We are a young company that clears floating litter from marinas and harbours, and our first customers are waiting for machines. We need a solar-assisted surface drone that collects litter by radio control or on its own.

1. Build 20 a year. This is mid-priced professional equipment, and there is little money for tooling.
2. It gathers floating litter from a path at least 0.7 m wide, from cigarette ends (8 mm thick) to bottles 300 mm long.
3. It holds at least 130 litres and 30 kg of wet litter. Nothing may wash out when it stops, backs up or is emptied.
4. It also takes thin oil films off the surface.
5. Motor power is 600 W in all, at 25.6 V nominal. It runs five hours at full power without sun, and carries at least 150 W of solar. Our quay chargers give 29.2 V and 10 A.
6. It makes 0.5 m/s in calm water, turns on the spot, and works in 0.5 m of salt or fresh water.
7. For our trailers: at most 1.7 m long, 1.3 m wide and 0.95 m high, and 140 kg empty.
8. Quay davits lift it by one hook and four 1.2 m slings, even when it is full of water and litter.
9. One person opens it without tools. Two people or the davit take the litter out.
10. No finger (12 mm) reaches a propeller, nothing that moves can crush a hand, and one push stops every drive.
11. It stays afloat when holed, and bears daily knocks from quays and boats.
12. It senses obstacles all round, and reports its position and how full it is.

The maker is a small boat and machine builder. It cuts, bends, welds, machines and prints in house, and buys in castings, mouldings, laminates, extrusions, coatings and electronics from regional suppliers.

# The design

**What the water asks for**

Litter and oil lie in the top few centimetres, so the craft must take in surface water and let the water below pass. Three cases set the sizes: skimming for five hours at 600 W, lifting the craft while it is flooded, and handling 30 kg of wet litter over a quay edge.

**A sunken lip between two hulls**

A belt conveyor is the obvious collector. Rising 0.6 m at 30 degrees, it takes 1.0 m of the 1.7 m allowed. The 0.7 m left would need a bin about 0.5 m deep, standing above the water, and a belt doesn't hold oil. A plain net is cheap, but it collects only while the craft moves ahead.

I hang a bin between two hulls instead. Two turbines pump water out of it, and the surface flows in over a lip. The hulls are cut away inside at 34 degrees, so their tips stand 830 mm apart at the waterline and lead litter to a 380 mm mouth.

Up to the waterline at about z 352 the hulls displace 2 x 0.29 m² x 0.19 m = 110 l, and the submerged bin and thrusters add some more. That floats about 120 kg with the lip (z 308) 44 mm under water. A level sensor throttles the suction, because a bin that is pumped down would lift the craft's lip out. With the suction running the lip lies 38 mm under water, and I estimate 3.6 l/s over it.

**Shells for twenty a year**

Hulls and bin are rotomoulded HDPE with 5 mm walls. The process wants generous radii and gives closed, tough bodies from cheap moulds. The hull is the same at both ends, so one mould serves port and starboard, 40 mouldings a year. Injection tooling could never pay at that number. Decks and lid are thermoformed ASA, with 3 and 6 degrees of draft.

Polyethylene creeps under screws. Loaded rivet nuts are therefore upset on aluminium plates behind the skin, and what is bolted on bears on their metal heads. Foam is poured into the four hull ends, about 127 l.

**A basket that shuts itself**

The basket is welded from 1.5 mm 5052 sheet and holds about 146 l: 0.277 m² by 0.528 m. Its slots are 5 mm wide.

About 9 mm must stay open between lip and basket so that the basket can lift out, and 12 mm or more beside the mouth at the waterline. An 8 mm cigarette end would slip through, so 3 mm rubber strips are glued under the basket's front edge and up both its sides, to 80 mm above the deepest waterline. Trimmed to each bin, they leave about 2 mm, or 4 mm with the basket's play. The bin's bow leans out by 6 degrees, so the strips come clear of it as the basket rises.

An inward flap would sweep some 190 mm through the litter and jam on a full load. The basket's front slides up instead. A crank lifts it 192 mm from below, which leaves 187 mm above the lip and 346 mm between the runners. It falls by its own 10.5 N, so it can't crush a hand, and it travels out with the basket.

The arm needs 10.5 N x 0.2 m = 2.1 N m. The 200 N actuator gives 200 x 0.0416 = 8.3 N m at either end of its swing. It uses 48 of its 50 mm in 4 s, and its screw locks itself.

Behind the basket an absorbent pad stands across the waterline. Water dives under it through twelve 58 mm panes, 0.04 m², which cost about 2 mm of head at 5 l/s.

**Four thrusters of one design**

Two drives sit 600 mm apart outside the bin and two suction units sit inside it. All share one printed PA12 duct, base and pylon; at 80 sets a year no mould pays. A shaft seal would be a wearing part, so the motors run flooded on polymer bushes in a turned 316 tube.

Each motor turns 0.4 N m at 3000 rpm, which is 126 W at the shaft. Ideal power for 30 N through the 0.0035 m² annulus is 44 W, so 30 N is a fair estimate. Drag at 0.5 m/s is about 0.5 x 1000 x 0.27 m² x 0.25 = 34 N with a drag coefficient of 1, against 60 N from both drives. Running them opposed turns the craft.

**Lifting it flooded**

Craft, litter and trapped water come to about 120 + 30 + 136 = 286 kg. If only two diagonal slings bear, each carries 286 / 2 / 0.877 = 163 kg. The M12 eyes are rated 240 kg inclined.

They stand on two 38 mm square 6061 beams across the decks. At the eye holes the beam sees about 55 MPa, half of what weld-softened 6061 bears. Twelve 25 mm floor holes drain the bin as it rises.

**A lid one person can raise**

The lid carries a 170 Wp panel and weighs about 17 kg, or 92 N m about its port hinges. Two 600 N gas springs act at 35 mm when it is shut and give at least 42 N m, which leaves about 45 N at the free edge. At 75 degrees their lever is 57 mm and they hold it open. One has a locking tube against wind.

The springs would wind up the plastic deck for good. An aluminium knee below each hinge therefore leans on the hull's side.

**Power, cables and hoses**

I buy the packs, controllers, autopilot, sensors, actuator and latches. One 25.6 V, 70 Ah pack lies low in each hull. The controllers and fuse blocks hang on aluminium plates under the hatches, which carry their heat outside.

Leads leave through sealed connectors in the hatches. These differ in key angle, but the two keys are equal, so a plug keyed at 40 degrees, when turned, would also fit the keys of a socket at 320. All eight angles therefore lie under 180 degrees, from 30 to 170 in steps of 20. The keys of a wrong socket then stand at least 1.6 mm beside the plug's slots, and no plug mates with a wrong circuit. Link cables run along the stern beam. The lid's leads cross the hinge line in slack loops. Each bilge pump has its own fused tap, and its 16 mm hose ends at a check valve above the waterline. No hole pierces a hull below water.

**Order of building and service**

1. Weld the fittings into the bin, then bolt on the thrusters.
2. Fit backings and rivet nuts in the hulls, pour the foam, add decks, pumps and packs.
3. Bolt the bin between the hulls, lower the tested racks, and bolt on the beams.
4. Fit gate drive, filter and basket.
5. Hinge the lid frame, bond the equipped shell to it, and plug in its leads.

Each thruster comes off on three screws of its own. Basket and filter lift out without tools.

**Check against the brief**

1. Volume: suits 20 a year. Cost: not costed; parts, labour and the four moulds must be priced before release.
2. Path: met, 830 mm. Bottles: met for length, 346 mm clear; half-full ones may draw more than the 38 mm of water over the lip, to be tested. Cigarette ends: missed. The basket keeps them, with slots of 5 mm and at most about 4 mm open at the rubber strips, against 8 mm, but 10 mm stands open between the bin and each hull, beside the mouth. Rubber strips must close that too; the strips' wear has to be tested.
3. Capacity: met, 146 l. The 30 kg load and keeping the litter in astern: to be tested. Keeping it in at a stop: missed if the stop button or lid switch catches the gate up, for its self-locking actuator then holds it open; a release must let it drop.
4. Oil: to be tested.
5. Power: met, four 150 W motors. Running time: met with new packs, 140 Ah / 25.2 A = 5.6 h; below nine tenths of their capacity it falls under five hours. Solar: met, 170 W. A full charge at 10 A takes 14 hours.
6. Speed and turning: to be tested. Draught: met by estimate, 0.35 m empty and at most about 0.4 m with 30 kg of litter. Salt water: not shown; corrosion of the basket's aluminium round its stainless screws has to be tested.
7. Size: met, 1540 x 1180 x 850 mm over fenders. Mass: met by estimate. The budget says 105 kg, and thick polyethylene may bring 120 kg.
8. Lifting: to be tested. Eyes and beams have margin, but the polyethylene round the backings needs a proof lift. The eyes lie under the lid, so the craft hangs with its lid open and leans a little to port.
9. Opening: met by estimate, 45 N. The full basket with its gate weighs 37 kg and has an eye for the hook. Whether two people can reach both handles from a quay is to be tested.
10. Fingers: met, gaps of 8.5 mm at the inlet and 8.7 mm at the outlet. Gate: met, 10.5 N falling and at most about 75 N rising; its crank lies under the lid, whose switch cuts the power. Lid: missed; it shuts with 45 N at the free edge, but pinches harder near the hinges, with 50 N m / 0.1 m = 500 N at 100 mm from them. A flexible guard between lid and port deck must keep hands out there, with the port isolator and the spring's locking tube operated from outside it; its reach has to be worked out round the springs and leads. Stop: met; the button opens the contactor for thrusters and gate.
11. Floating when holed: to be tested. Knocks: rubber fenders stand outermost; to be tested.
12. Sensing: eight ultrasonic heads, positioning and a fill sensor are fitted; coverage to be tested. Radio receiver and autopilot are fitted too; collecting under either is still to be tried afloat.

The main weakness is that the lip depends on the mass. The hulls' waterplane is 0.6 m², so 15 kg moves it 25 mm. A craft of 105 kg would skim far less and need ballast, which only a float test can settle.

I have yet to put the lid's guard, the strips between bin and hulls and the gate's release into the model that follows, and this holds up the craft's release.

design.py (build123d, millimetres) builds the pieces and their assembly, and ends with product, the parts list, where each made piece names the folder of its shop programs. Its other words: bodies: what moves as one, the first standing still; joins: how the copies of a body hold; joints: a tree, each at 0 in the pose drawn; after: joints that move first; holds_by: the pair that keeps a setting, or hand, or load; stops: copies that meet at the end of a range; loops: pins that close a linkage; couples: gears, screws, belts and cables; followers: pushed along until they touch; springs: their two ends; cables: drawn only; order: each copy with the way it comes from, and how far; show: about six seconds of the product at work; comes_out: pulls right out; in_place: wound, tied or threaded where it sits; carries: the load of its use; yearly: how many are made in a year; spec: the ratings, loads, sizes and flows of such a product; drives: what moves each axis; tools: tool points with their payload. Part 1 of 4:

FILE: design.py
import functools
from math import asin, atan, atan2, cos, degrees, pi, radians, sin, sqrt, tan

from build123d import *


# Stock sheet and plate
THIN, LIGHT, SHEET, STOUT, HEAVY, THICK, PLATE, BAR = 1.21, 1.52, 1.9, 2.28, 3.04, 4.76, 6.35, 9.53
M3_CLEAR, M4_CLEAR, M6_CLEAR, M8_CLEAR, M12_CLEAR, PILOT = 3.4, 4.5, 6.6, 9, 13, 2.3
WASHER_T, WIDE_WASHER_T, BREAK = 1.6, 2, 0.4
SLEEVE_D, SLEEVE_HOLE = 12, 12.5  # metal sleeves take the screws' preload through plastic walls

# Hull, the same at both ends, so that one mould gives both sides
HULL_WALL = 5
KEEL_Z, FLANGE_Z, HULL_TOP = 158, 642, 700
HULL_KEEL = (498, 644, 42, 240, 80)  # outer side, stem, stem radius, inner side, shoulder radius
HULL_SHEER = (534, 703, 52, 240, 100)
HULL_FLANGE = (566, 741, 84, 222, 120)  # with room under the deck for the moulding's scatter, 9 at each end
TUNNEL_HALF = HULL_SHEER[3]
SIDE_TURN, FUNNEL = 9.5, 34
BILGE_R, FLANGE_R, NECK_R, SHEER_R = 38, 8, 8, 12
HULL_FLOOR = KEEL_Z + HULL_WALL
FOAM_FROM, FOAM_SHRINK = 350, 0.5  # reserve buoyancy, 127 l in the four ends
OUTLET_Y, OUTLET_Z, OUTLET_TAIL, SCUPPER = 210, 560, 32, 25  # the bilge outlet spouts into the bin
RIVET_HOLE, SPACER_HEAD, HATCH_NUT_THREAD, RIVET_THREAD = 9, 3.2, (11, 23), (12, 25.5)  # M6 rivet nuts
BACKING, BACKING_PITCH = (135, 30), 95  # plates behind the skin, on which the loaded rivet nuts are upset
BACKING_STRIP = ((488, 135), (545, 135), (545, 225), (521, 485), (465, 485), (488, 300))
BEAM_BACKING = ((254, 506), (420, 526), (420, 554), (318, 601))
HINGE_KNEE_XS, HINGE_KNEE_ZS, HINGE_KNEE_WAIST = (488, 542), (250, 650), 460  # its head, the run beside the wall, and where its taper begins
HINGE_KNEE_FOOT, HINGE_KNEE_TOE, HINGE_KNEE_RELIEF = (200, 230), 12, 3  # the foot alone bears on the wall

# Deck, rub rail and cleats
DECK_PLAN = (568, 748, 86, 222, 120)
DECK_T, DECK_GAP, DECK_DRAFT, SKIRT_Z = SPACER_HEAD, 1.8, 3, 638
DECK_HOLE = 16  # the rivet nuts' heads stand in these holes and bear what is bolted on
DECK_TOP = HULL_TOP + DECK_T
RAIL_Z, RAIL_H, RAIL_W = 667, 36, 18
CLEAT_X, CLEAT_Y, CLEAT_TURN, CLEAT_LEGS, CLEAT_L, CLEAT_H = 515, 437, 6, 46, 124, 30
CLEAT_FOOT = (19, 1.5)

# Hatch
HATCH_X, HATCH_Z = 370, HULL_TOP + SPACER_HEAD
HATCH_TOP, GASKET_T = HATCH_Z + HEAVY, 4.76
HATCHWAY, HATCHWAY_R, HATCH, HATCH_R, HATCH_WELL, HATCH_WELL_R = (176, 520), 25, (236, 580), 15, (240, 584), 17
HATCH_PITCH, HATCH_SIDE_X, HATCH_END_X, HATCH_CLEAR = 92, 104, 35, 7.5
HATCH_SCREWS = [(s * x, k * HATCH_PITCH) for x, rows in ((HATCH_SIDE_X, range(-3, 4)), (HATCH_END_X, (-3, 3))) for s in (-1, 1) for k in rows]
HATCH_NUT_HOLE, HATCH_NUT_HEAD, NUT_RING_W = 10.5, 15, 24
SOCKET_XS, SOCKET_Y, PANEL_HOLE = (-60, -20, 20, 60), 228, 22.5
SOCKET_TAIL, PLUG_RISE, PLUG_REACH = 22, 26, 32
CODINGS = {"Suction": 30, "Drive": 50, "Power": 70, "Signal": 90, "Actuator": 110, "Lid": 130, "Solar": 150, "Probe": 170}  # the angle of each circuit's second key, under 180 so that no turned plug fits a wrong socket
ISOLATOR_AT, ISOLATOR_D, ISOLATOR_FLAT, ISOLATOR_BODY, ISOLATOR_STUD, ISOLATOR_PITCH = (45, 100), 45, 21, 36, 14, 26

# Cross beams
BEAM, BEAM_WALL, BEAM_R, BEAM_HALF, BEAM_Y = 38.1, 3.2, 2, 430, 540
BEAM_BOLT_XS, BEAM_SLOT, BOLT_ACCESS = (310, 310 + BACKING_PITCH), 13, 20
EYE_X, EYE_RING, EYE_H, EYE_COLLAR, EYE_THREAD, EYE_BOLT_L = 200, (30, 54), 53, (30, 10), 11, 50  # DIN 582 eye nuts M12
EYE_SLEEVE_D, EYE_SLEEVE_PLAY = 20, 0.3  # the sleeve slides into the narrowest tube of a lot
EYE_SLEEVE_L = BEAM - 2 * BEAM_WALL - EYE_SLEEVE_PLAY
BEAM_TOP = DECK_TOP + BEAM
LINK_D, TIE_X, TIE_W = 12, 90, 12

# Lid
TOP, CROWN_R = 850, 2450
PANEL_T, CELL_T = 2, 0.5
LID_T, LID_Z, LID_DRAFT = 4.5, 716, 6
ROOF_R = CROWN_R - PANEL_T - CELL_T
CROWN_X, KNEE_R, LID_SLOPE, LID_EDGE_R = 418, 60, 19, 14
LID_HALF, LID_END, LID_SIDE = 552, 750, (542, 262)
NOTCH, NOTCH_R = ((478, 342), (452, 522), (506, 582)), 26
LID_CORNER, LID_CORNER_R = (482, 727), 105
CELL_PITCH, CELL_FIELD, CELL_CORNER, CELL_NOTCH = 130, (758, 1006), 26, 7
PANEL, PANEL_Y = (820, 1160), 50
BUMPER_Z, BUMPER_HALF, BUMPER_END_R = 747, 384, 5
SONAR_SIDE_Z, SONAR_END_Z, SONAR_CORNER = 742, 785, (470, 706, 746)
STERN_Z, RELEASE_X, LAMP_XS, LAMP_HOLE = 790, -360, (80, 125, 170, 215), 16.5
STOP_AT, STOP_TAIL = (270, 674, 799), 42  # the stop button's head lies just under the roof's face
WELL, WELL_WALL, WELL_FLOOR, WELL_RIM, WELL_PLAY, WELL_DRAIN = (96, 64), 2.5, 4, 6, 0.3, 6
PANEL_LEAD, LEAD_OUTLET = (220, 560), 10

# Lid frame, hinges, gas springs and latches
RIB_Y, RIB_HALF, RIB_CROWN, RIB_FOOT = 190, 520, 795, (500, 745)
RIB_HOLE, RIB_HOLE_XS, RIB_HOLE_DROP = 22, (-290, -225, -75, 0, 75, 225, 290), 26
BOND, BOND_W = 3, 20
STRINGER, STRINGER_WALL, STRINGER_X, STRINGER_HALF = 25.4, 1.6, 150, BEAM_Y
HINGE_X, HINGE_Z, LID_OPEN, EYE_R = 562, 730, 75, 12
HINGE_BOLT_XS, HINGE_BOLT_Y, HINGE_FOOT, HINGE_CORNER = (503, 536), 26, (491, 580, 40), 8
HINGE_BOLTS = [(x, RIB_Y + s * HINGE_BOLT_Y) for s in (1, -1) for x in HINGE_BOLT_XS]
HINGE_NOTCH, HINGE_NOTCH_TOP = (RIB_Y - 17, RIB_Y + 17), 754
PIVOT_D, PIVOT_L, PIVOT_GAP, PIVOT_SEAT, PIVOT_THREAD, PIVOT_HOLE = 8, 20, 5, 8, 11, 8.3
BUSH_D, BUSH_PRESS, BUSH_BORE, BUSH_L, BUSH_COLLAR, BUSH_FLANGE = 12, 0.09, 8.2, 6.4, 18, 4.4
STUD_D, STUD_THREAD, STUD_SPACER_D, STUD_SPACER_L = 8, 15, 15, PIVOT_GAP + HEAVY
CHEEK_IN = PLATE / 2 + PIVOT_GAP
CHEEK_OUT = CHEEK_IN + HEAVY
STRUT_FOOT, STRUT_HEAD, STRUT_RISE = (500, 722), (348, 800), 12
STRUT_L, STRUT_STROKE, STRUT_END, STRUT_NECK = 245, 80, 20, 2
HINGE_PIN, HINGE_PIN_GRIP = 26, 23
LATCH_Z, LATCH_TRAVEL, LATCH_GAP, LATCH_SLOT, LATCH_BODY, LATCH_TAIL, LUG_W, TAB_W = 766, 12, 3, (15, 11), 40, 20, 36, 56
SWITCH_Z, SWITCH_L, SWITCH_SUNK, RELEASE_TAIL = 792, 45, 0.5, 36
MAGNET_D, MAGNET_L, MAGNET_HOLE, DRILL_POINT = 10, 5, 10.1, 3
LUG_Y = BEAM_Y - BAR / 2 - LATCH_GAP

# Bin
BIN_WALL, BIN_TOP, BIN_HALF, BIN_STEM, BIN_V, BIN_RAKE = 5, 630, 230, 490, 16, 6
BIN_TRANSOM, BIN_STERN_R = 600, 35
BIN_BOW_R, BIN_FOOT_R, BIN_STEM_R, BIN_FLOOR_R = 32, 70, 60, 32
LIP_Z, MOUTH_HALF, MOUTH_R = 308, 190, 40
BIN_INSIDE = BIN_HALF - BIN_WALL
BIN_BOLT_YS, BIN_BOLT_ZS = (-280, 0, 280), (595, 595 - BACKING_PITCH)
SPACER_D, SPACER_L = 20, TUNNEL_HALF - SPACER_HEAD - BIN_HALF
# Holes in the floor let in what the lip can't, so that the suction never pumps the bin down, and empty it in half a minute as it is lifted
DRAIN_D, DRAIN_XS, DRAIN_YS, LIMBER = 25, (-120, 0, 120), (-300, -100, 100, 300), 45
SLAB, WELD_GAP = 10, 1.5  # polyethylene plate welded into the bin
CRADLE_Y, CRADLE_FOOT, CRADLE_HALF, CRADLE_TOP, CRADLE_LEAD, BULKHEAD_Y, BULKHEAD_TOP = 220, 175, 218, 100, 12, 385, 615
WINDOW, WINDOW_Z, UPPER_WINDOW, UPPER_WINDOW_Z = (360, 370), 225, (360, 150), 510
PROBE_X, PROBE_Y, PROBE_Z, PROBE_BOLT_Z = 32, 636, 160, 200
CLIP_ZS, CLIP_RISE, DRIVE_CLIP_Y, SUCTION_CLIP_Y = (380, 580), 6, 555, 415  # cable clips

# Basket and oil filter
GUIDE_W, GUIDE_ENDS, GUIDE_LEAD, FRONT_GUIDE_Y = 25.4, (280, 575), 60, -335
BASKET_PLAY, SEAT_PLAY = 5, 2  # a side: to the posts on the moulded wall, and to the handles' legs and the routed cradles
BASKET_HALF, BASKET_STEM, BASKET_END, BASKET_FLOOR, BASKET_TOP, BASKET_LIFT = BIN_INSIDE - GUIDE_W - BASKET_PLAY, 412, 335, 60, 590, 700  # 146 l
BASKET_INSIDE = BASKET_HALF - LIGHT
SILL_Z, SILL_STEM, SILL_W = 303, 442, 38
SLOT_W, SLOT_L, SLOT_PITCH, SLOT_ROW, SIDE_ROWS = 5, 100, 15, 115, 4
# Rubber strips that end about 2 short of the bin's bow: the stems of the sill's strip, and the outline of those at the sides
RUBBER_T, SILL_STRIP, SIDE_STRIP = 3, (448, 420), ((-390.6, 295), (-370, 295), (-370, 480), (-410.6, 480))
HANDLE_D, HANDLE_WALL, HANDLE_Y, HANDLE_HALF, HANDLE_R, HANDLE_FOOT, HANDLE_TOP = 15.875, 1.6, -35, 90, 48, 130, 720
BAIL_RISE, BAIL_EYE = 50, 28
FILTER_HALF, FILTER_GRIP, FILTER_PLAY, FILTER_LEAD, PAD, PAD_T, PAD_Z = 202, 22, 2.5, (15, 40), (370, 150), 24, 344
RUNNER_W, RUNNER_T, RUNNER_L, RUNNER_Z, RUNNER_LEAD, REBATE = 30, 15, 480, 320, 60, (15, 6)
FILTER_SCREWS, FILTER_PANE, FILTER_PITCH, FILTER_PANES_Z = (150, 50), 58, 66, 245

# Gate: the basket's own front, which slides up
GATE_T, GATE_STEM, GATE_TOP = HEAVY, 428, 600
GATE_PLAY, GATE_LEAD, GATE_TRAVEL, LEDGE_W, LEDGE_HALF, TONGUE = 2, 6, 200, 16, 145, (45, 480)
TRACK, TRACK_L, TRACK_Y, TRACK_GROOVE, TRACK_LAND = (20, 32), 340, -386, (13, 8), 7
TRACK_SCREW_Y, TRACK_SCREW_ZS, TRACK_PILOT = 23.5, (-105, 0, 105), 3.4
GATE_HALF = BASKET_INSIDE - TRACK[0] + TRACK_GROOVE[0] - GATE_PLAY
GATE_STOP_Z, GATE_STOP_D, GATE_STOP_L, GATE_LUG_W, GATE_LUG_GAP = 80, 12, 10, 18, 4  # the stops, from the middle of the runners

# Gate arm and actuator, on the bow beam
ARM_X, ARM_Z, ARM_L, ARM_DOWN, ARM_SWING, ARM_HUB, CRANK = 170, DECK_TOP + BEAM / 2, 200, 42, 60, 17, 48
BOSS_D, BOSS_L, BOSS_SEAT, FINGER_D, FINGER_L = 25, 22, 8.05, 16, 30
ARM_Y = BEAM / 2 - BEAM_Y + BOSS_L + PIVOT_GAP + PLATE / 2
RAM_IN, RAM_OUT, RAM_PIN, RAM_HOLE, RAM_MOTOR, RAM_PIN_L, RAM_PIN_GRIP, GUSSET_W = 155, 204, 6, 6.2, 36, 24, 20.3, 44
RAM_TRAVEL = round(2 * CRANK * sin(radians(ARM_SWING / 2)), 1)
CRANK_PIN = (ARM_X - RAM_TRAVEL / 2, ARM_Z + CRANK * cos(radians(ARM_SWING / 2)))
FINGER = (ARM_X - ARM_L * cos(radians(ARM_DOWN)), ARM_Z - ARM_L * sin(radians(ARM_DOWN)))
RAM_X = CRANK_PIN[0] + RAM_OUT

# Thrusters, each along its own z, which is the way the water goes
THRUSTER_Y, THRUSTER_Z, JET_HOLE = 534, 103, 90
NOZZLE_R, THROAT_R, NOZZLE_L, PAD_R, PYLON_T = 50, 39, 64, 56, 12
HUB_R, HUB_L, FOOT_R, FOOT_W, ARM_SCREW_R, GUARD_SCREW_R = 20, 12, 45, 10, 48, 45.5
TUBE_R, TUBE_PLAY, TUBE_END, BEARING_BORE, STATOR_R, STATOR_Z, STATOR_L = 5.5, 0.04, 33, 7, 14, 14, 16
SHAFT_D, BEARING_PLAY, BEARING_PRESS = 4.96, 0.08, 0.06
ROTOR_R, ROTOR_END, PROP_R, PROP_END, PROP_Z, PROP_PITCH, PROP_SCREW_R = 18, 40, 38, 43, 29, 72, 9.5
NOSE_L, NOSE_SEAT, NOSE_SCREW_R, LEAD_R, LEAD_HOLE, COLLAR_Z = 36, 8, 12.5, 12, 6.6, -4.2
NOSE_RECESS, LEAD_RECESS = (6.4, NOSE_SEAT), (8, 13)  # width, and the floor's distance from the cone's back
PAD_SCREWS = [(y, z) for y in (-8, 8) for z in (11, 24)]
PYLON_BOLTS = [(-28, -18), (28, -18), (0, -55)]
PYLON_HOLE, PYLON_THREAD, PYLON_DRAW = 12.3, 12, 1.5  # a boss ends this far inside each pylon, so that the washer bears on the pylon alone
PYLON_BOSS_L = 2 * (PYLON_T - PYLON_DRAW) + BIN_WALL + SHEET
DISC_D, DISC_BORE, DISC_T, DISC_FREE, DISC_FITTED = 18, 6.2, 0.8, 1.5, 1  # disc springs keep 950 N on each bolt as the plastics settle

# Batteries and electronics
BATTERY, BATTERY_R, POLE, POLE_FOOT, POLE_TOP = (150, 360, 235), 8, (-45, 140), 3, 17
BATTERY_Y = -70  # the packs lie forward of the middle, against the thrusters' weight, so that the lip stays under water
LUG_T, TONGUE_W, LUG_REACH, LUG_RISE, FUSE_CUBE = 3, 18, 28, 20, 22
TRAY_W, TRAY_ENDS, TRAY_T, TRAY_POCKET, TRAY_LEDGE, TRAY_BRIDGE = 164, (-195, 250), 15, 8, 20, 30
STRAP_Y, STRAP_W, STRAP_GROOVE, STRAP_DEPTH, PUMP_Y, PUMP_H, PUMP_SCREW_X, PUMP_PILOT = 90, 25, 34, 2.5, 215, 85, 31, 3.2
STRAP_T, STRAP_H = 1.2, TRAY_T - TRAY_POCKET - STRAP_DEPTH + BATTERY[2]
RACK_HALF, RACK_FOOT, EAR, EAR_T = 190, 480, 7, 2.5
ESC, MPPT, FUSE_BLOCK, PORT_BLOCK, CONTACTOR = (70, 36, 16), (130, 100, 40), (130, 80, 30), (80, 90, 30), (50, 50, 62)
AUTOPILOT, LOGGER, HUB, MODEM, RADIO = (82, 46, 18), (90, 60, 26), (120, 80, 34), (70, 45, 16), (45, 25, 12)
FILL_D, GNSS_D, GNSS_H = 44, 60, 18
BOX, BOX_WALL, BOX_STRIP, BOX_GLAND_X = (120, 80, 37), 3, (104, 14, 28), -12
BOX_SCREWS = [(x, y) for x in (-54, 54) for y in (-34, 34)]
M8_Z, M8_FLANGE, M8_THREAD, M8_PLUG_L = 22, 3, 6.5, 30  # M8 connectors to IEC 61076-2-104
M8_POLES = {"Loop": 3, "Sensor": 4, "GNSS": 5, "Radio": 6, "Modem": 8}  # a plug fits only a socket of its own number of poles
BOX_LEADS, BOX_PITCH = ("switch", "bus", "GNSS", "radio", "modem", "stop"), 19
# The hub's sockets, to port and aft of its middle
HEAD_SPOTS = [(60, -22), (-60, -22), (-44, 40), (-48, -40), (60, 22), (-60, 22), (60, 0), (-60, 0)]
LAMP_SPOTS, FILL_SPOT, LEVEL_SPOT, BUS_SPOT = [(x, 40) for x in (-22, 0, 22, 44)], (0, -40), (-28, -40), (44, -40)
PACK_SOCKET, PACK_PLUG, PACK_TONGUE, PACK_SOCKET_AT = (40, 36, 16), 36, (14, 28, 8), (142, 520)
ESC_AT, MPPT_AT, FUSE_AT, PORT_BLOCK_AT, CONTACTOR_AT = ((120, 615), (120, 540)), (-120, 575), (-30, 570), (-5, 575), (-145, 570)
# Windows in the heat plates, by the units that stay cool: middle and size
CONTROL_WINDOWS = [((15, 672), (120, 32)), (PORT_BLOCK_AT, (50, 60))]
POWER_WINDOWS = [((-55, 660), (230, 52)), (FUSE_AT, (100, 56)), ((-55, 503), (230, 20))]
AUTOPILOT_AT, LOGGER_AT, BOARD_AT = (70, 615), (70, 530), (-95, 575)
BOARD, BOARD_T, BOARD_HOLE, STANDOFF = (160, 100), 1.6, 3.2, 10
BOARD_SPOTS = [(x, y) for x in (-74, 0, 74) for y in (-44, 44)]
BOARD_PLUGS = {"supply": (-56, -41), "throttles": (-20, -41), "logger": (48, -41), "actuator": (-56, 41), "lid": (-26, 41), "link": (17, 41), "autopilot": (49.5, 41)}

ON = (Align.CENTER, Align.CENTER, Align.MIN)
UNDER = (Align.CENTER, Align.CENTER, Align.MAX)
CUT = Mode.SUBTRACT
SIDES, ENDS = (1, -1), ("aft", "fore")
X, Y, Z = Vector(1, 0, 0), Vector(0, 1, 0), Vector(0, 0, 1)


def slope(angle):
    return tan(radians(angle))


def facing(origin, normal, x_dir=None):
    return Location(Plane(origin=origin, x_dir=x_dir, z_dir=normal))


def axis_of(place):
    return Plane(place).z_dir


def level(builder, z):
    """The edges that lie at height z."""
    return [e for e in builder.edges() if all(abs((e @ t).Z - z) < 0.01 for t in (0, 0.5, 1))]


def corners(builder, *points):
    return [min(builder.vertices(), key=lambda v: (Vector(v) - Vector(p)).length) for p in points]


def ruled(*sections):
    """A straight loft whose flat sides are true planes."""
    with BuildPart() as skin:
        loft(sections, ruled=True)
    return Solid(Shell([Face(f.outer_wire()) if f.is_planar else f for f in skin.faces()]))


def bent_section(plane, points, t):
    """A strip of thickness t on the left of the line through the points, bent with an inside radius of 1.5 t."""
    line = [Vector(p) for p in points]
    lefts = [Z.cross(b - a).normalized() for a, b in zip(line, line[1:])]
    other = [p + (m + n) * (t / (1 + m.dot(n))) for p, m, n in zip(line, lefts[:1] + lefts, lefts + lefts[-1:])]
    with BuildSketch(plane) as strip:
        Polygon(*line, *other[::-1], align=None)
        for p, q, m, n in zip(line[1:], other[1:], lefts, lefts[1:]):
            outside, inside = (p, q) if m.cross(n).Z > 0 else (q, p)
            fillet(corners(strip, outside), 2.5 * t)
            fillet(corners(strip, inside), 1.5 * t)
    return strip.sketch


# ---------------------------------------------------------------- hulls and decks

def hull_sizes(z):
    return [keel + (sheer - keel) * (z - KEEL_Z) / (FLANGE_Z - KEEL_Z) for keel, sheer in zip(HULL_KEEL, HULL_SHEER)]


def side_radius(sizes):
    return (sizes[1] - sizes[2]) / sin(radians(SIDE_TURN)) + sizes[2]


def inside_wall(y, z):
    """The x of the inner face of the hull's outboard wall."""
    sizes = hull_sizes(z)
    side_r = side_radius(sizes)
    return sizes[0] - side_r + sqrt((side_r - HULL_WALL) ** 2 - y ** 2)


def hull_plan(sizes, z, grow=0):
    outer, stem, stem_r, inner, shoulder_r = sizes
    side_r = side_radius(sizes)
    with BuildSketch(Plane.XY.offset(z)) as plan:
        with BuildLine():
            side = CenterArc((outer - side_r, 0), side_r + grow, -SIDE_TURN, 2 * SIDE_TURN)
            nose = JernArc(side @ 1, side % 1, stem_r + grow, 180 - SIDE_TURN - FUNNEL)
            run = ((nose @ 1).X - inner + grow - (shoulder_r + grow) * (1 - cos(radians(FUNNEL)))) / sin(radians(FUNNEL))
            funnel = Line(nose @ 1, nose @ 1 + (nose % 1) * run)
            shoulder = JernArc(funnel @ 1, funnel % 1, shoulder_r + grow, FUNNEL)
            mirror([nose, funnel, shoulder], Plane.XZ)
            Line(shoulder @ 1, ((shoulder @ 1).X, -(shoulder @ 1).Y))
        make_face()
    return plan.sketch


BILGE_OUTLET = facing((TUNNEL_HALF, OUTLET_Y, OUTLET_Z), -X, Z)
CLEATS = [Location((CLEAT_X, s * CLEAT_Y, DECK_TOP), s * CLEAT_TURN) for s in SIDES]
CLEAT_SCREWS = [c * Pos(0, s * CLEAT_LEGS / 2) for c in CLEATS for s in SIDES]
DECK_HOLES = [*((x, s * BEAM_Y) for s in SIDES for x in BEAM_BOLT_XS), *((x, s * y) for s in SIDES for x, y in HINGE_BOLTS),
              *((c.position.X, c.position.Y) for c in CLEAT_SCREWS)]
TOP_RIVETS = [Pos(x, y, HULL_TOP) for x, y in DECK_HOLES]
HATCH_RIVETS = [Pos(HATCH_X + x, y, HULL_TOP) for x, y in HATCH_SCREWS]
SIDE_RIVETS = [facing((TUNNEL_HALF, y, z), -X) for y in BIN_BOLT_YS for z in BIN_BOLT_ZS]
BACKING_Z = HULL_TOP - HULL_WALL - THICK / 2
BIN_BACKINGS = [facing((TUNNEL_HALF + HULL_WALL + THICK / 2, y, sum(BIN_BOLT_ZS) / 2), X, Z) for y in BIN_BOLT_YS]
STRIPS = [Location((0, 0, BACKING_Z), (90 - 90 * s, 0, 0)) for s in SIDES]
NUT_RINGS = [Location((HATCH_X, 0, HULL_TOP - HULL_WALL), 90 - 90 * s) for s in SIDES]
HULL_HOLES = [(TOP_RIVETS + SIDE_RIVETS, RIVET_HOLE), (HATCH_RIVETS, HATCH_NUT_HOLE), ([BILGE_OUTLET], PANEL_HOLE)]


@functools.cache
def hull_body(inset=0):
    with BuildPart() as flange:
        extrude(hull_plan(HULL_FLANGE, FLANGE_Z + inset, -inset), HULL_TOP - FLANGE_Z - 2 * inset, taper=DECK_DRAFT)
        fillet(level(flange, HULL_TOP - inset), SHEER_R - inset)
        fillet(level(flange, FLANGE_Z + inset), FLANGE_R - inset)
    with BuildPart() as body:
        add(ruled(*[hull_plan(hull_sizes(z), z, -inset) for z in (KEEL_Z + inset, FLANGE_Z + inset)]))
        fillet(level(body, KEEL_Z + inset), BILGE_R - inset)
        add(flange.part)
        ledge = body.faces().filter_by(Plane.XY).sort_by(Axis.Z)[1]
        fillet(ledge.inner_wires()[0].edges(), NECK_R + inset)
    return body.part


def hatch_outline(size, radius, z):
    with BuildSketch(Plane.XY.offset(z)) as outline:
        with Locations((HATCH_X, 0)):
            RectangleRounded(*size, radius)
    return outline.sketch


def make_hull():
    with BuildPart() as hull:
        add(hull_body())
        add(hull_body(HULL_WALL), mode=CUT)
        extrude(hatch_outline(HATCHWAY, HATCHWAY_R, HULL_TOP), -2 * HULL_WALL, mode=CUT)
        for places, d in HULL_HOLES:
            with Locations(*places):
                Cylinder(d / 2, 3 * HULL_WALL, mode=CUT)
    return hull.part


def make_backing_plate():
    """Behind the skin, under two bolts of the bin."""
    with BuildPart() as plate:
        with BuildSketch():
            RectangleRounded(*BACKING, 10)
            with GridLocations(BACKING_PITCH, 0, 2, 1):
                Circle(RIVET_HOLE / 2, mode=CUT)
        extrude(amount=THICK / 2, both=True)
    return plate.part


def make_backing_strip():
    """Runs under a hinge and a cleat, and on into the foam."""
    with BuildPart() as strip:
        with BuildSketch() as outline:
            Polygon(*BACKING_STRIP, align=None)
            fillet(outline.vertices(), 8)
            with Locations(*[(x, y) for x, y in DECK_HOLES if 0 < y < BEAM_Y]):
                Circle(RIVET_HOLE / 2, mode=CUT)
        extrude(amount=THICK / 2, both=True)
    return strip.part


def make_beam_backing():
    """Under two bolts of a beam. Its wide end follows the funnel's wall, and hands the lifting load to it."""
    with BuildPart() as backing:
        with BuildSketch() as outline:
            Polygon(*BEAM_BACKING, align=None)
            fillet(outline.vertices(), 10)
            with Locations(*[(x, BEAM_Y) for x in BEAM_BOLT_XS]):
                Circle(RIVET_HOLE / 2, mode=CUT)
        extrude(amount=THICK / 2, both=True)
    return backing.part


def make_hinge_knee():
    """Welded under a backing strip, below a hinge. Its foot leans on the hull's side just above the bilge, so that the gas spring can't wind up the polyethylene deck."""
    (inboard, outboard), head = HINGE_KNEE_XS, BACKING_Z - THICK / 2
    foot = [(inside_wall(RIB_Y + THICK / 2, z), z) for z in HINGE_KNEE_FOOT]
    run = [(inside_wall(RIB_Y + THICK / 2, z) - HINGE_KNEE_RELIEF, z) for z in HINGE_KNEE_ZS]
    heel = (foot[0][0] - HINGE_KNEE_TOE, foot[0][1])
    with BuildPart() as knee:
        with BuildSketch(Plane.XZ) as outline:
            Polygon((inboard, head), (inboard, HINGE_KNEE_WAIST), heel, *foot, *run, (outboard, head - 10), (outboard, head), align=None)
            fillet(outline.vertices().group_by(Axis.Y)[0], 4)
            fillet(corners(outline, run[1]), 20)
        extrude(amount=THICK / 2, both=True)
    return knee.part


def make_nut_ring():
    """Half of the ring under a hatchway's rim. Its hexagonal holes keep the hatch nuts from turning, and at the aluminium hatch's pitch, warm or cold."""
    reach, length = HATCH_SIDE_X - HATCH_END_X, 2 * max(y for x, y in HATCH_SCREWS)
    with BuildPart() as half:
        with BuildSketch() as outline:
            with Locations((HATCH_END_X - NUT_RING_W / 2, 0)):
                Rectangle(reach + NUT_RING_W, length + NUT_RING_W, align=(Align.MIN, Align.CENTER))
                Rectangle(reach, length - NUT_RING_W, align=(Align.MIN, Align.CENTER), mode=CUT)
            fillet(outline.vertices(), 8)
            with Locations(*[(x, y) for x, y in HATCH_SCREWS if x > 0]):
                RegularPolygon(RIVET_HOLE / 2, 6, major_radius=False, mode=CUT)
        extrude(amount=-STOUT)
    return half.part


def foam_block(end):
    """Poured with the hull stood on that end. It rises round the backing plates and their nuts, which key it, and props the deck."""
    with BuildPart() as foam:
        add(hull_body(HULL_WALL + FOAM_SHRINK))
        split(bisect_by=Plane(Y * (end * FOAM_FROM), z_dir=Y * end))
        with BuildSketch(Plane.XY.offset(HULL_TOP)):
            for backing in (BACKING_STRIP, BEAM_BACKING):
                Polygon(*[(x, end * y) for x, y in backing[::end]], align=None)
        extrude(amount=-HULL_WALL - THICK, mode=CUT)
        with Locations(*TOP_RIVETS):
            Cylinder(RIVET_HOLE / 2, RIVET_THREAD[1] + 2, align=UNDER, mode=CUT)
    return foam.part


@functools.cache
def deck_body(grow=0, foot=SKIRT_Z):
    with BuildPart() as body:
        out = DECK_GAP + grow + (FLANGE_Z - foot) * slope(DECK_DRAFT)
        extrude(hull_plan(DECK_PLAN, foot, out), DECK_TOP - DECK_T + grow - foot, taper=DECK_DRAFT)
        fillet(level(body, DECK_TOP - DECK_T + grow), SHEER_R + grow)
    return body.part


def make_deck():
    with BuildPart() as deck:
        add(deck_body(DECK_T))
        add(deck_body(), mode=CUT)
        extrude(hatch_outline(HATCH_WELL, HATCH_WELL_R, DECK_TOP), -2 * DECK_T, mode=CUT)
        with Locations(*[(x, y, DECK_TOP) for x, y in DECK_HOLES]):
            Hole(DECK_HOLE / 2, 2 * DECK_T)
    return deck.part


def rail_section(plane, lean):
    with BuildSketch(plane) as section:
        with BuildLine():
            back = Line((RAIL_H / 2 * slope(lean), -RAIL_H / 2), (-RAIL_H / 2 * slope(lean), RAIL_H / 2))
            ThreePointArc(back @ 0, (RAIL_W, 0), back @ 1)
        make_face()
    return section.sketch


def make_rub_rail():
    skirt = hull_plan(DECK_PLAN, RAIL_Z, DECK_GAP + DECK_T - (RAIL_Z - FLANGE_Z) * slope(DECK_DRAFT))
    path = Wire([e for e in skirt.edges() if min((e @ 0).X, (e @ 1).X) > TUNNEL_HALF - 10])
    out = (path % 0).cross(Z)
    out = out if out.X < 0 else -out
    with BuildPart() as rail:
        sweep(rail_section(Plane(path @ 0, x_dir=out, z_dir=out.cross(Z)), DECK_DRAFT), path)
        split(bisect_by=Plane.YZ.offset(TUNNEL_HALF + 10))
    return rail.part


def make_cleat():
    horn_r, leg_r = 6.5, 6
    with BuildPart() as cleat:
        with BuildSketch(Plane.XY.offset(CLEAT_H - horn_r)):
            with BuildLine():
                horn = ThreePointArc((3.5, 3.5 - CLEAT_L / 2), (horn_r, 0), (3.5, CLEAT_L / 2 - 3.5))
                RadiusArc(horn @ 1, (0, CLEAT_L / 2), -3.5)
                RadiusArc((0, -CLEAT_L / 2), horn @ 0, -3.5)
                Line((0, CLEAT_L / 2), (0, -CLEAT_L / 2))
            make_face()
        revolve(axis=Axis((0, 0, CLEAT_H - horn_r), Y))
        with GridLocations(0, CLEAT_LEGS, 1, 2):
            Cone(CLEAT_FOOT[0] / 2, CLEAT_FOOT[0] / 2 - 1, CLEAT_FOOT[1], align=ON)
            Cylinder(leg_r - 0.8, CLEAT_H - 10, align=ON)
            with Locations((0, 0, CLEAT_H - 14)):
                Cone(leg_r - 0.8, leg_r + 1, 4, align=ON)
            with Locations((0, 0, CLEAT_H - 10)):
                Cylinder(leg_r + 1, 10, align=ON)
            with Locations((0, 0, CLEAT_H)):
                CounterBoreHole(M6_CLEAR / 2, 5.3, 6)
    return cleat.part


def isolator_outline(play=0):
    """Its flat keeps the isolator from turning."""
    with BuildSketch() as outline:
        Circle(ISOLATOR_D / 2 + play)
        split(bisect_by=Plane.YZ.offset(ISOLATOR_FLAT + play), keep=Keep.BOTTOM)
    return outline.sketch


def make_hatch():
    with BuildPart() as hatch:
        with BuildSketch():
            RectangleRounded(*HATCH, HATCH_R)
            with Locations(*HATCH_SCREWS):
                Circle(HATCH_CLEAR / 2, mode=CUT)
            with Locations(*[(x, s * SOCKET_Y) for s in SIDES for x in SOCKET_XS]):
                Circle(PANEL_HOLE / 2, mode=CUT)
            with Locations(ISOLATOR_AT):
                add(isolator_outline(0.25), mode=CUT)
        extrude(amount=HEAVY)
    return hatch.part


def make_hatch_gasket():
    """Closed-cell sponge; the hatch squeezes it by a third, down to the spacer heads of its rivet nuts."""
    with BuildPart() as gasket:
        with BuildSketch():
            RectangleRounded(*HATCH, HATCH_R)
            RectangleRounded(*HATCHWAY, HATCHWAY_R, mode=CUT)
            with Locations(*HATCH_SCREWS):
                Circle(HATCH_NUT_HEAD / 2 + 0.5, mode=CUT)
        extrude(amount=GASKET_T)
    return gasket.part


def make_cross_beam():
    """The beam bolts go in through one wall and clamp the other, so that the tube is not crushed. Slots take up the hulls' spacing."""
    with BuildPart() as beam:
        with BuildSketch(Plane.YZ):
            RectangleRounded(BEAM, BEAM, BEAM_R)
            Rectangle(BEAM - 2 * BEAM_WALL, BEAM - 2 * BEAM_WALL, mode=CUT)
        extrude(amount=BEAM_HALF, both=True)
        with Locations(*[(s * x, 0, BEAM / 2) for s in SIDES for x in BEAM_BOLT_XS]):
            Hole(BOLT_ACCESS / 2, BEAM / 2)
        with BuildSketch():
            with Locations(*[(s * x, 0) for s in SIDES for x in BEAM_BOLT_XS]):
                SlotOverall(BEAM_SLOT, M6_CLEAR)
        extrude(amount=-BEAM, mode=CUT)
        with GridLocations(2 * EYE_X, 0, 2, 1):
            Hole(M12_CLEAR / 2)
    return beam.part


def make_eye_sleeve():
    """Stands inside a beam, so that a lifting eye's bolt clamps both walls."""
    with BuildPart() as sleeve:
        Cylinder(EYE_SLEEVE_D / 2, EYE_SLEEVE_L, align=ON)
        chamfer(sleeve.edges().filter_by(GeomType.CIRCLE), BREAK)
        Hole(M12_CLEAR / 2)
    return sleeve.part


def tray_outline():
    with BuildSketch() as outline:
        with Locations((0, sum(TRAY_ENDS) / 2)):
            RectangleRounded(TRAY_W, TRAY_ENDS[1] - TRAY_ENDS[0], 20)
        with GridLocations(BATTERY[0] + 20, 2 * STRAP_Y, 2, 2):
            RectangleRounded(20, STRAP_GROOVE + 6, 6, mode=CUT)
    return outline.sketch


def tray_windows():
    """The pack stands on a ledge round them, and on a bridge over each strap; they drain into the straps' grooves."""
    with BuildSketch() as windows:
        Rectangle(BATTERY[0] - 2 * TRAY_LEDGE, BATTERY[1] - 2 * TRAY_LEDGE)
        with GridLocations(0, 2 * STRAP_Y, 1, 2):
            Rectangle(TRAY_W, TRAY_BRIDGE, mode=CUT)
        fillet(windows.vertices(), 10)
    return windows.sketch


def make_battery_tray():
    with BuildPart() as tray:
        extrude(tray_outline(), TRAY_T)
        with BuildSketch(Plane.XY.offset(TRAY_T)):
            RectangleRounded(BATTERY[0] + 1, BATTERY[1] + 1, BATTERY_R)
        extrude(amount=-TRAY_POCKET, mode=CUT)
        extrude(tray_windows(), TRAY_T, dir=Z, mode=CUT)
        with GridLocations(0, 2 * STRAP_Y, 1, 2):
            Box(TRAY_W, STRAP_GROOVE, STRAP_DEPTH, align=ON, mode=CUT)
        with Locations(*[(s * PUMP_SCREW_X, PUMP_Y, TRAY_T) for s in SIDES]):
            Hole(PUMP_PILOT / 2)
    return tray.part


# ---------------------------------------------------------------- lid

@functools.cache
def lid_plan(z, grow=0):
    with BuildSketch() as foot:
        with BuildLine():
            ThreePointArc((LID_SIDE[0], -LID_SIDE[1]), (LID_HALF, 0), LID_SIDE)
            for s in SIDES:
                Polyline(*[(x, s * y) for x, y in (LID_SIDE, *NOTCH, LID_CORNER)])
            mirror(about=Plane.YZ)
            for s in SIDES:
                ThreePointArc((-LID_CORNER[0], s * LID_CORNER[1]), (0, s * LID_END), (LID_CORNER[0], s * LID_CORNER[1]))
        make_face()
        fillet([v for v in foot.vertices() if abs(v.Y) > LID_CORNER[1] - 1], LID_CORNER_R)
        fillet(corners(foot, *[(s * x, t * y) for s in SIDES for t in SIDES for x, y in (LID_SIDE, *NOTCH)]), NOTCH_R)
        if amount := grow - (z - LID_Z) * slope(LID_DRAFT):
            offset(amount=amount)
    return Plane.XY.offset(z) * foot.sketch


@functools.cache
def roof_section(inset=0):
    """The lid's arch, seen from the bow."""
    knee = Vector(CROWN_X, TOP - CROWN_R + sqrt(ROOF_R ** 2 - CROWN_X ** 2))
    eave = knee + Vector(200, -200 * slope(LID_SLOPE))
    with BuildSketch() as arch:
        with BuildLine():
            ThreePointArc((-knee.X, knee.Y), (0, TOP - CROWN_R + ROOF_R), knee)
            Polyline(knee, eave, (eave.X, BIN_TOP), (-eave.X, BIN_TOP), (-eave.X, eave.Y), (-knee.X, knee.Y))
        make_face()
        fillet(arch.vertices().group_by(Axis.Y)[-1], KNEE_R)
        if inset:
            offset(amount=-inset)
    return arch.sketch


def on_skirt(x, y, z):
    """The nearest place on the lid's rim at that height, looking out."""
    rim = lid_plan(z).wire()
    point = rim.distance_to_with_closest_points((x, y, z))[1]
    out = rim.tangent_at(point).cross(Z)
    out = out if out.dot(point - Z * z) > 0 else -out
    return facing(point, out + Z * slope(LID_DRAFT), Z.cross(out))


def on_roof(x, y, drop=0):
    """A place under the lid's crown, looking down."""
    r = ROOF_R - LID_T - drop
    return facing((x, y, TOP - CROWN_R + sqrt(r * r - x * x)), (-x, 0, -sqrt(r * r - x * x)), (sqrt(r * r - x * x), 0, -x))


SONARS = [*(on_skirt(s * LID_HALF, 0, SONAR_SIDE_Z) for s in SIDES), *(on_skirt(0, s * LID_END, SONAR_END_Z) for s in SIDES),
          *(on_skirt(s * SONAR_CORNER[0], t * SONAR_CORNER[1], SONAR_CORNER[2]) for t in SIDES for s in SIDES)]
STOP_BUTTON = Pos(STOP_AT)
RELEASE = on_skirt(RELEASE_X, LID_END, STERN_Z)
LAMPS = [on_skirt(x, LID_END, STERN_Z) for x in LAMP_XS]
PANEL_OUTLET = on_roof(*PANEL_LEAD, -LID_T)
RIB_HOLES = {x: on_roof(x, 0, RIB_HOLE_DROP).position.Z for x in RIB_HOLE_XS}
STRINGERS = [on_roof(s * STRINGER_X, 0, BOND + STRINGER / 2 + 0.03) for s in SIDES]


@functools.cache
def lid_body(inset=0, foot=LID_Z):
    with BuildPart() as body:
        extrude(lid_plan(foot, -inset / cos(radians(LID_DRAFT))), TOP - foot, taper=LID_DRAFT)
        extrude(Plane.XZ * roof_section(inset), LID_END + 50, both=True, mode=Mode.INTERSECT)
        roof = [e for f in body.faces() if f.normal_at().Z > 0.8 for e in f.edges()]
        fillet([e for e in roof if roof.count(e) == 1], LID_EDGE_R - inset)
    return body.part


def well_outline(grow, z=0):
    with BuildSketch(Plane(STOP_BUTTON).offset(z)) as outline:
        SlotOverall(*[size + 2 * grow for size in WELL])
    return outline.sketch


def make_lid():
    with BuildPart() as lid:
        add(lid_body())
        add(lid_body(LID_T), mode=CUT)
        extrude(well_outline(WELL_WALL + WELL_PLAY), TOP - STOP_AT[2], mode=CUT)
        with Locations(*SONARS):
            Cylinder(PANEL_HOLE / 2, 3 * LID_T, mode=CUT)
        with Locations(*LAMPS, RELEASE):
            Cylinder(LAMP_HOLE / 2, 3 * LID_T, mode=CUT)
        with Locations(PANEL_OUTLET):
            Cylinder(LEAD_OUTLET / 2, 3 * LID_T, mode=CUT)
        with BuildSketch(Plane.YZ.offset(LID_HALF)):  # notches for the hinges
            with Locations((0, LID_Z)), GridLocations(sum(HINGE_NOTCH), 0, 2, 1):
                Rectangle(HINGE_NOTCH[1] - HINGE_NOTCH[0], 2 * (HINGE_NOTCH_TOP - LID_Z))
        extrude(amount=-20, mode=CUT)
    return lid.part


def crown_band(low, high):
    """What lies between two depths under the top of the solar cells."""
    with BuildPart() as band:
        with Locations(facing((0, 0, TOP - CROWN_R), Y, -Z)):
            Cylinder(CROWN_R - high, 2 * LID_END)
            Cylinder(CROWN_R - low, 2 * LID_END, mode=CUT)
    return band.part


def make_stop_well():
    """Sinks the stop button into the roof, where no quay, pile or boat reaches it. Its ends leave room for the fingers that twist the head, and drain."""
    rise = TOP - STOP_AT[2]
    with BuildPart() as rim:
        extrude(well_outline(WELL_WALL + WELL_RIM), rise)
        add(crown_band(PANEL_T + CELL_T, CELL_T), mode=Mode.INTERSECT)
    with BuildPart() as well:
        extrude(well_outline(WELL_WALL, -WELL_FLOOR), rise)
        add(crown_band(2 * rise, CELL_T), mode=Mode.INTERSECT)
        add(rim.part)
        extrude(well_outline(0), rise, mode=CUT)
        with Locations(STOP_BUTTON):
            Hole(PANEL_HOLE / 2, WELL_FLOOR)
            with GridLocations(WELL[0] - 2 * WELL_DRAIN, 0, 2, 1):
                Hole(WELL_DRAIN / 2, WELL_FLOOR)
    return well.part


def make_solar_laminate():
    with BuildPart() as laminate:
        with BuildSketch(Plane.XY.offset(LID_Z)):
            with Locations((0, PANEL_Y)):
                RectangleRounded(*PANEL, 15)
        extrude(amount=TOP - LID_Z + 10)
        add(crown_band(PANEL_T + CELL_T, CELL_T), mode=Mode.INTERSECT)
    return laminate.part


def make_solar_cells():
    """48 cells, edge to edge; the backing shows where their cut corners meet."""
    with BuildPart() as cells:
        with BuildSketch(Plane.XY.offset(LID_Z)):
            Rectangle(*CELL_FIELD)
            with GridLocations(CELL_PITCH, CELL_PITCH, 5, 7):
                RegularPolygon(CELL_CORNER / 2, 4, mode=CUT)
            with GridLocations(CELL_FIELD[0] + CELL_CORNER - 2 * CELL_NOTCH, CELL_PITCH, 2, 7):
                RegularPolygon(CELL_CORNER / 2, 4, mode=CUT)
        extrude(amount=TOP - LID_Z + 10)
        add(crown_band(CELL_T, 0), mode=Mode.INTERSECT)
    return cells.part


def make_bumper():
    rise = LID_END - LID_CORNER[1]
    r = (rise ** 2 + LID_CORNER[0] ** 2) / (2 * rise)
    half, axis = degrees(asin(BUMPER_HALF / r)), Axis((0, LID_END - r, 0), Z)
    plane = Plane((0, LID_END - (BUMPER_Z - LID_Z) * slope(LID_DRAFT), BUMPER_Z), x_dir=Y, z_dir=X)
    with BuildPart() as bumper:
        revolve(rail_section(plane, LID_DRAFT).rotate(axis, -half), axis, 2 * half)
        fillet([e for e in bumper.edges().filter_by(GeomType.CIRCLE) if e.radius < RAIL_H], BUMPER_END_R)
    return bumper.part


def make_lid_rib():
    """An arch under the lid. Its port end is the hinge's eye."""
    hinge = Vector(HINGE_X, HINGE_Z)
    with BuildPart() as rib:
        with BuildSketch(Plane.XZ):
            with BuildLine():
                arch = ThreePointArc((-RIB_FOOT[0], RIB_FOOT[1]), (0, RIB_CROWN), RIB_FOOT)
                Polyline(arch @ 1, (RIB_HALF + 8, HINGE_Z - 9), hinge - Y * 9, hinge + Y * 9, (RIB_HALF + 14, HINGE_Z + 18),
                         (RIB_HALF, RIB_CROWN), (RIB_HALF, TOP), (-RIB_HALF, TOP), (-RIB_HALF, RIB_FOOT[1]), arch @ 0)
            make_face()
            add(roof_section(LID_T + BOND), mode=Mode.INTERSECT)
            with Locations(hinge):
                Circle(EYE_R)
                Circle(BUSH_D / 2, mode=CUT)
            with Locations(STRUT_HEAD):
                Circle(STUD_D / 2, mode=CUT)
            with Locations(*RIB_HOLES.items()):
                Circle(RIB_HOLE / 2, mode=CUT)
            for stringer in STRINGERS:
                with Locations(Location((stringer.position.X, stringer.position.Z), -degrees(asin(stringer.position.X / ROOF_R))) * Pos(0, 5)):
                    Rectangle(STRINGER + 0.3, STRINGER + 10, mode=CUT)
        extrude(amount=PLATE / 2, both=True)
    return rib.part


def make_lid_stringer():
    with BuildPart() as stringer:
        with BuildSketch(Plane.XZ):
            RectangleRounded(STRINGER, STRINGER, STRINGER_WALL)
            Rectangle(STRINGER - 2 * STRINGER_WALL, STRINGER - 2 * STRINGER_WALL, mode=CUT)
        extrude(amount=STRINGER_HALF, both=True)
    return stringer.part


def make_lid_bond():
    """Elastic beads on ribs and stringers; they take the 1.5 by which the hot shell outgrows its frame at each end."""
    with BuildPart() as bond:
        with BuildSketch(Plane.XZ):
            add(roof_section(LID_T))
            add(roof_section(LID_T + BOND), mode=CUT)
        extrude(amount=LID_END, both=True)
        with BuildSketch(Plane.XY.offset(LID_Z)):
            with GridLocations(0, 2 * RIB_Y, 1, 2):
                Rectangle(2 * RIB_FOOT[0], PLATE)
            with GridLocations(2 * STRINGER_X, 0, 2, 1):
                Rectangle(BOND_W, 2 * STRINGER_HALF)
        extrude(amount=TOP - LID_Z, mode=Mode.INTERSECT)
    return bond.part


def make_latch_lug():
    """Hangs from the starboard stringer, and carries a latch and, at the bow, the sunken lid switch. A blow on a bumper sets it against its tab."""
    seat = (STRINGERS[1] * Pos(0, 0, STRINGER / 2)).position
    lean = STRINGER_X / ROOF_R
    with BuildPart() as lug:
        with BuildSketch(Plane.XZ) as outline:
            Polygon((-LUG_W / 2, LATCH_Z - 17), (LUG_W / 2, LATCH_Z - 17),
                    *[(x, seat.Z + (x - STRINGER_X - seat.X) * lean) for x in (STRINGER / 2, -STRINGER / 2)], align=None)
            fillet(outline.vertices().group_by(Axis.Y)[0], 8)
            with Locations((0, LATCH_Z)):
                Circle(8, mode=CUT)
            with Locations((0, SWITCH_Z)):
                Circle(6, mode=CUT)
        extrude(amount=PLATE / 2, both=True)
    return lug.part


def make_latch_tab():
    """The bow's tab holds the lid switch's magnet, far from the compass. Their gap of 3.5 grows to 7 when the hulls are 40 K warmer, and the switch holds to 12."""
    with BuildPart() as tab:
        with BuildSketch(Plane.XZ) as outline:
            with Locations((0, BEAM_TOP)):
                Rectangle(TAB_W, SWITCH_Z + 10 - BEAM_TOP, align=(Align.CENTER, Align.MIN))
            fillet(outline.vertices().group_by(Axis.Y)[-1], 8)
            with Locations((0, LATCH_Z)):
                SlotOverall(*LATCH_SLOT, mode=CUT)
        extrude(amount=BAR / 2, both=True)
        with Locations(facing((0, BAR / 2, SWITCH_Z), -Y)):
            Cylinder(MAGNET_HOLE / 2, MAGNET_L, align=ON, mode=CUT)
            with Locations((0, 0, MAGNET_L)):
                Cone(MAGNET_HOLE / 2, 0, DRILL_POINT, align=ON, mode=CUT)
    return tab.part

def make_aft_hinge_bracket():
    """One cheek of a hinge, beside the rib; it carries the pin and the gas spring's foot."""
    inner, outer, toe = HINGE_FOOT
    with BuildPart() as bracket:
        extrude(bent_section(Plane.YZ.offset(inner), [(CHEEK_IN, HINGE_Z + EYE_R), (CHEEK_IN, DECK_TOP), (toe, DECK_TOP)], HEAVY), outer - inner)
        fillet(bracket.edges().filter_by(Axis.Y).group_by(Axis.Z)[-1] + bracket.edges().filter_by(Axis.Z).group_by(Axis.Y)[-1], HINGE_CORNER)
        with BuildSketch(Plane.XZ.offset(-CHEEK_OUT)):
            with Locations(STRUT_FOOT):
                Circle(M8_CLEAR / 2)
            with Locations((HINGE_X, HINGE_Z)):
                Circle(PIVOT_HOLE / 2)
        extrude(amount=HEAVY, mode=CUT)
        with Locations(*[(x, HINGE_BOLT_Y, DECK_TOP + HEAVY) for x in HINGE_BOLT_XS]):
            Hole(M6_CLEAR / 2, HEAVY)
    return bracket.part


def make_fore_hinge_bracket():
    with BuildPart() as bracket:
        add(make_aft_hinge_bracket())
        mirror(about=Plane.XZ, mode=Mode.REPLACE)
    return bracket.part


def make_hinge_boss():
    """Welded between a hinge's cheeks, and tapped M8 for the gas spring's ball stud."""
    with BuildPart() as boss:
        Cylinder(STUD_SPACER_D / 2, 2 * CHEEK_IN, align=ON)
        chamfer(boss.edges().filter_by(GeomType.CIRCLE), BREAK)
        Hole(STUD_D / 2)
    return boss.part


def make_pivot_bush():
    """Its flange lies beside a cheek or the gate's boss, so that it can't creep out."""
    with BuildPart() as bush:
        Cylinder(BUSH_COLLAR / 2, BUSH_FLANGE, align=UNDER)
        Cylinder((BUSH_D + BUSH_PRESS) / 2, BUSH_L, align=ON)
        chamfer(level(bush, BUSH_L), BREAK)
        Hole(BUSH_BORE / 2)
    return bush.part


def make_stud_spacer():
    with BuildPart() as spacer:
        Cylinder(STUD_SPACER_D / 2, STUD_SPACER_L, align=ON)
        chamfer(spacer.edges().filter_by(GeomType.CIRCLE), BREAK)
        Hole(M8_CLEAR / 2)
    return spacer.part


# ---------------------------------------------------------------- bin, gate, basket and filter

def bin_plan(z, inset=0):
    half, transom = BIN_HALF - inset, BIN_TRANSOM - inset
    stem = BIN_STEM - inset / cos(radians(BIN_V)) - (BIN_TOP - z) * slope(BIN_RAKE)
    bow = half * slope(BIN_V) - stem
    with BuildSketch(Plane.XY.offset(z)) as plan:
        Polygon((0, -stem), (half, bow), (half, transom), (-half, transom), (-half, bow), align=None)
        fillet(corners(plan, (0, -stem)), BIN_STEM_R - inset)
        fillet(corners(plan, (half, bow), (-half, bow)), BIN_FOOT_R + (BIN_BOW_R - BIN_FOOT_R) * z / BIN_TOP - inset)
        fillet(corners(plan, (half, transom), (-half, transom)), BIN_STERN_R - inset)
    return plan.sketch


DRIVES = [facing((s * (BIN_HALF + SHEET + PYLON_T + PAD_R), THRUSTER_Y, THRUSTER_Z), Y, X * -s) for s in SIDES]
SUCTIONS = [facing((s * (BIN_INSIDE - PYLON_T - PAD_R), THRUSTER_Y, THRUSTER_Z), Y, X * s) for s in SIDES]
THRUSTERS = DRIVES + SUCTIONS
THRUSTER_BOLTS = [facing((s * BIN_HALF, THRUSTER_Y + z, THRUSTER_Z + y), X * s) for s in SIDES for y, z in PYLON_BOLTS]
BIN_BOLTS = [facing((s * BIN_INSIDE, y, z), X * -s) for s in SIDES for y in BIN_BOLT_YS for z in BIN_BOLT_ZS]
SCUPPERS = [facing((s * BIN_HALF, s * OUTLET_Y, OUTLET_Z), X * s) for s in SIDES]
DRAINS = [facing((x, y, 0), -Z) for x in DRAIN_XS for y in DRAIN_YS]
PROBE_BOLTS = [facing((s * PROBE_X, BIN_TRANSOM, PROBE_BOLT_Z), Y) for s in SIDES]
CLIP_HOLES = [facing((s * BIN_HALF, y, z), X * s, Z) for y in (SUCTION_CLIP_Y, DRIVE_CLIP_Y) for s in SIDES for z in CLIP_ZS]
CLIP_HOLES += [facing((s * PROBE_X, BIN_TRANSOM, z), Y, Z) for s in SIDES for z in CLIP_ZS]
BIN_SLEEVES = [b * Rot(180, 0, 0) * Pos(0, 0, BIN_WALL) for b in BIN_BOLTS]
BIN_HOLES = [(PROBE_BOLTS + CLIP_HOLES, M6_CLEAR), (THRUSTER_BOLTS + BIN_SLEEVES, SLEEVE_HOLE), (DRAINS, DRAIN_D), (SCUPPERS, SCUPPER)]


@functools.cache
def bin_body(inset=0, top=BIN_TOP):
    with BuildPart() as body:
        add(ruled(bin_plan(inset, inset), bin_plan(top, inset)))
        fillet(level(body, inset), BIN_FLOOR_R - inset)
    return body.part


def mouth_outline():
    with BuildSketch(Plane.XZ.offset(BIN_STEM)) as mouth:
        with Locations((0, BIN_TOP)):
            RectangleRounded(2 * MOUTH_HALF, 2 * (BIN_TOP - LIP_Z), MOUTH_R)
    return mouth.sketch


def make_bin():
    with BuildPart() as tub:
        add(bin_body())
        add(bin_body(BIN_WALL), mode=CUT)
        extrude(mouth_outline(), -BIN_STEM / 2, mode=CUT)
        for places, d in BIN_HOLES:
            with Locations(*places):
                Cylinder(d / 2, 3 * BIN_WALL, mode=CUT)
        with Locations(*[t * Pos(0, 0, NOZZLE_L) for t in SUCTIONS]):
            Cylinder(JET_HOLE / 2, 4 * BIN_WALL, mode=CUT)
    return tub.part


def make_cradle():
    """Stands on the bin's floor, clear of its sides; its horns centre the basket."""
    seat, relief = BASKET_HALF + SEAT_PLAY, 5.5
    with BuildPart() as cradle:
        with BuildSketch(Plane.XZ):
            half = [(CRADLE_FOOT, BIN_WALL), (CRADLE_HALF, BASKET_FLOOR - 15), (CRADLE_HALF, CRADLE_TOP), (seat + CRADLE_LEAD, CRADLE_TOP), (seat, BASKET_FLOOR + 14), (seat, BASKET_FLOOR)]
            Polygon(*half, *[(-x, z) for x, z in half[::-1]], align=None)
            with Locations(*[(s * (seat - 3), BASKET_FLOOR + 3) for s in SIDES]):
                Circle(relief, mode=CUT)
            with Locations((0, (BIN_WALL + BASKET_FLOOR) / 2)), GridLocations(115, 0, 3, 1):
                SlotOverall(95, 24, mode=CUT)
        extrude(amount=SLAB / 2, both=True)
    return cradle.part


def make_bulkhead():
    """Carries the oil filter before its window; the filter's frame covers the upper one. Its lower corners are limber holes, and the weld fills the gap at its sides."""
    half = BIN_INSIDE - WELD_GAP
    with BuildPart() as bulkhead:
        with BuildSketch(Plane.XZ) as outline:
            with Locations((0, BIN_WALL)):
                Rectangle(2 * half, BULKHEAD_TOP - BIN_WALL, align=(Align.CENTER, Align.MIN))
            chamfer(outline.vertices().group_by(Axis.Y)[0], LIMBER)
            with Locations((0, WINDOW_Z)):
                RectangleRounded(*WINDOW, 15, mode=CUT)
            with Locations((0, UPPER_WINDOW_Z)):
                RectangleRounded(*UPPER_WINDOW, 15, mode=CUT)
        extrude(amount=-SLAB)
    return bulkhead.part


def make_basket_guide():
    """Its top slants two ways, and leads in the basket's side and a handle's leg; the front pair keeps litter from passing beside the basket."""
    foot, top = GUIDE_ENDS
    with BuildPart() as guide:
        with BuildSketch(Plane.XY.offset(foot)):
            Rectangle(GUIDE_W, GUIDE_W)
        extrude(amount=BIN_TOP - foot)
        split(bisect_by=Plane(Z * top, z_dir=(X + Y) * slope(GUIDE_LEAD) - Z))
    return guide.part


def make_filter_runner():
    """The filter frame's edge slides between its rebate and the bulkhead, led in by the slanted end."""
    rise = RUNNER_T / 2 * slope(RUNNER_LEAD)
    with BuildPart() as runner:
        with BuildSketch(Plane.YZ):
            Polygon((0, rise - RUNNER_L / 2), (0, RUNNER_L / 2 - rise), (-RUNNER_T, RUNNER_L / 2 + rise), (-RUNNER_T, -RUNNER_L / 2 - rise), align=None)
        extrude(amount=RUNNER_W)
        Box(*REBATE, 2 * RUNNER_L, align=(Align.MIN, Align.MAX, Align.CENTER), mode=CUT)
    return runner.part


def make_bin_spacer():
    """Its spigot passes the bin's wall, so that the screw clamps metal only."""
    with BuildPart() as spacer:
        Cylinder(SPACER_D / 2, SPACER_L, align=UNDER)
        Cylinder(SLEEVE_D / 2, BIN_WALL, align=ON)
        chamfer(level(spacer, BIN_WALL) + level(spacer, -SPACER_L), BREAK)
        Hole(M6_CLEAR / 2)
    return spacer.part


def make_probe_bracket():
    with BuildPart() as bracket:
        section = bent_section(Plane.YZ, [(BIN_TRANSOM, PROBE_BOLT_Z + 15), (BIN_TRANSOM, PROBE_Z), (PROBE_Y + 22, PROBE_Z)], HEAVY)
        extrude(section, PROBE_X + 24, both=True)
        with Locations(*PROBE_BOLTS):
            Cylinder(M6_CLEAR / 2, 4 * HEAVY, mode=CUT)
        with Locations(*[(s * PROBE_X, PROBE_Y, PROBE_Z) for s in SIDES]):
            Cylinder(PANEL_HOLE / 2, 4 * HEAVY, mode=CUT)
    return bracket.part


def vee(stem, half):
    """Three points of a bow that is pointed like the bin's."""
    return [(x, abs(x) * slope(BIN_V) - stem) for x in (-half, 0, half)]


def make_gate():
    """Rises in the basket's runners and drops by its own weight, so that it sweeps no litter out and can't crush a hand."""
    with BuildPart() as gate:
        extrude(bent_section(Plane.XY.offset(SILL_Z), vee(GATE_STEM, GATE_HALF), GATE_T), GATE_TOP - SILL_Z)
        chamfer([e for e in level(gate, SILL_Z) if abs(e.center().X) > GATE_HALF - GATE_T], GATE_LEAD)
    return gate.part


def make_gate_ledge():
    """Stiffens the gate's top. Its tongue lies loose over the arm's finger, so the basket lifts out wherever the arm stands."""
    wide, reach = TONGUE
    front = GATE_STEM + LEDGE_W / 2
    with BuildPart() as ledge:
        with BuildSketch(Plane.XY.offset(GATE_TOP)) as outline:
            left, right = vee(front, LEDGE_HALF)[::2]
            root = vee(front, wide + 20)
            Polygon(left, root[0], (-wide, -reach), (wide, -reach), root[2], right, *vee(front - LEDGE_W, LEDGE_HALF)[::-1], align=None)
            fillet(outline.vertices(), 4)
        extrude(amount=THICK)
    return ledge.part


TRACK_SCREWS = [facing((0, TRACK_SCREW_Y, z), X) for z in TRACK_SCREW_ZS]
TRACKS = [Location((s * BASKET_INSIDE, TRACK_Y, SILL_Z + TRACK_L / 2), (0, 90 - 90 * s, 0)) for s in SIDES]
TRACK_STOPS = [facing((0, TRACK_SCREW_Y, s * GATE_STOP_Z), X) for s in SIDES]  # one runner serves both sides, and its upper hole takes the stop
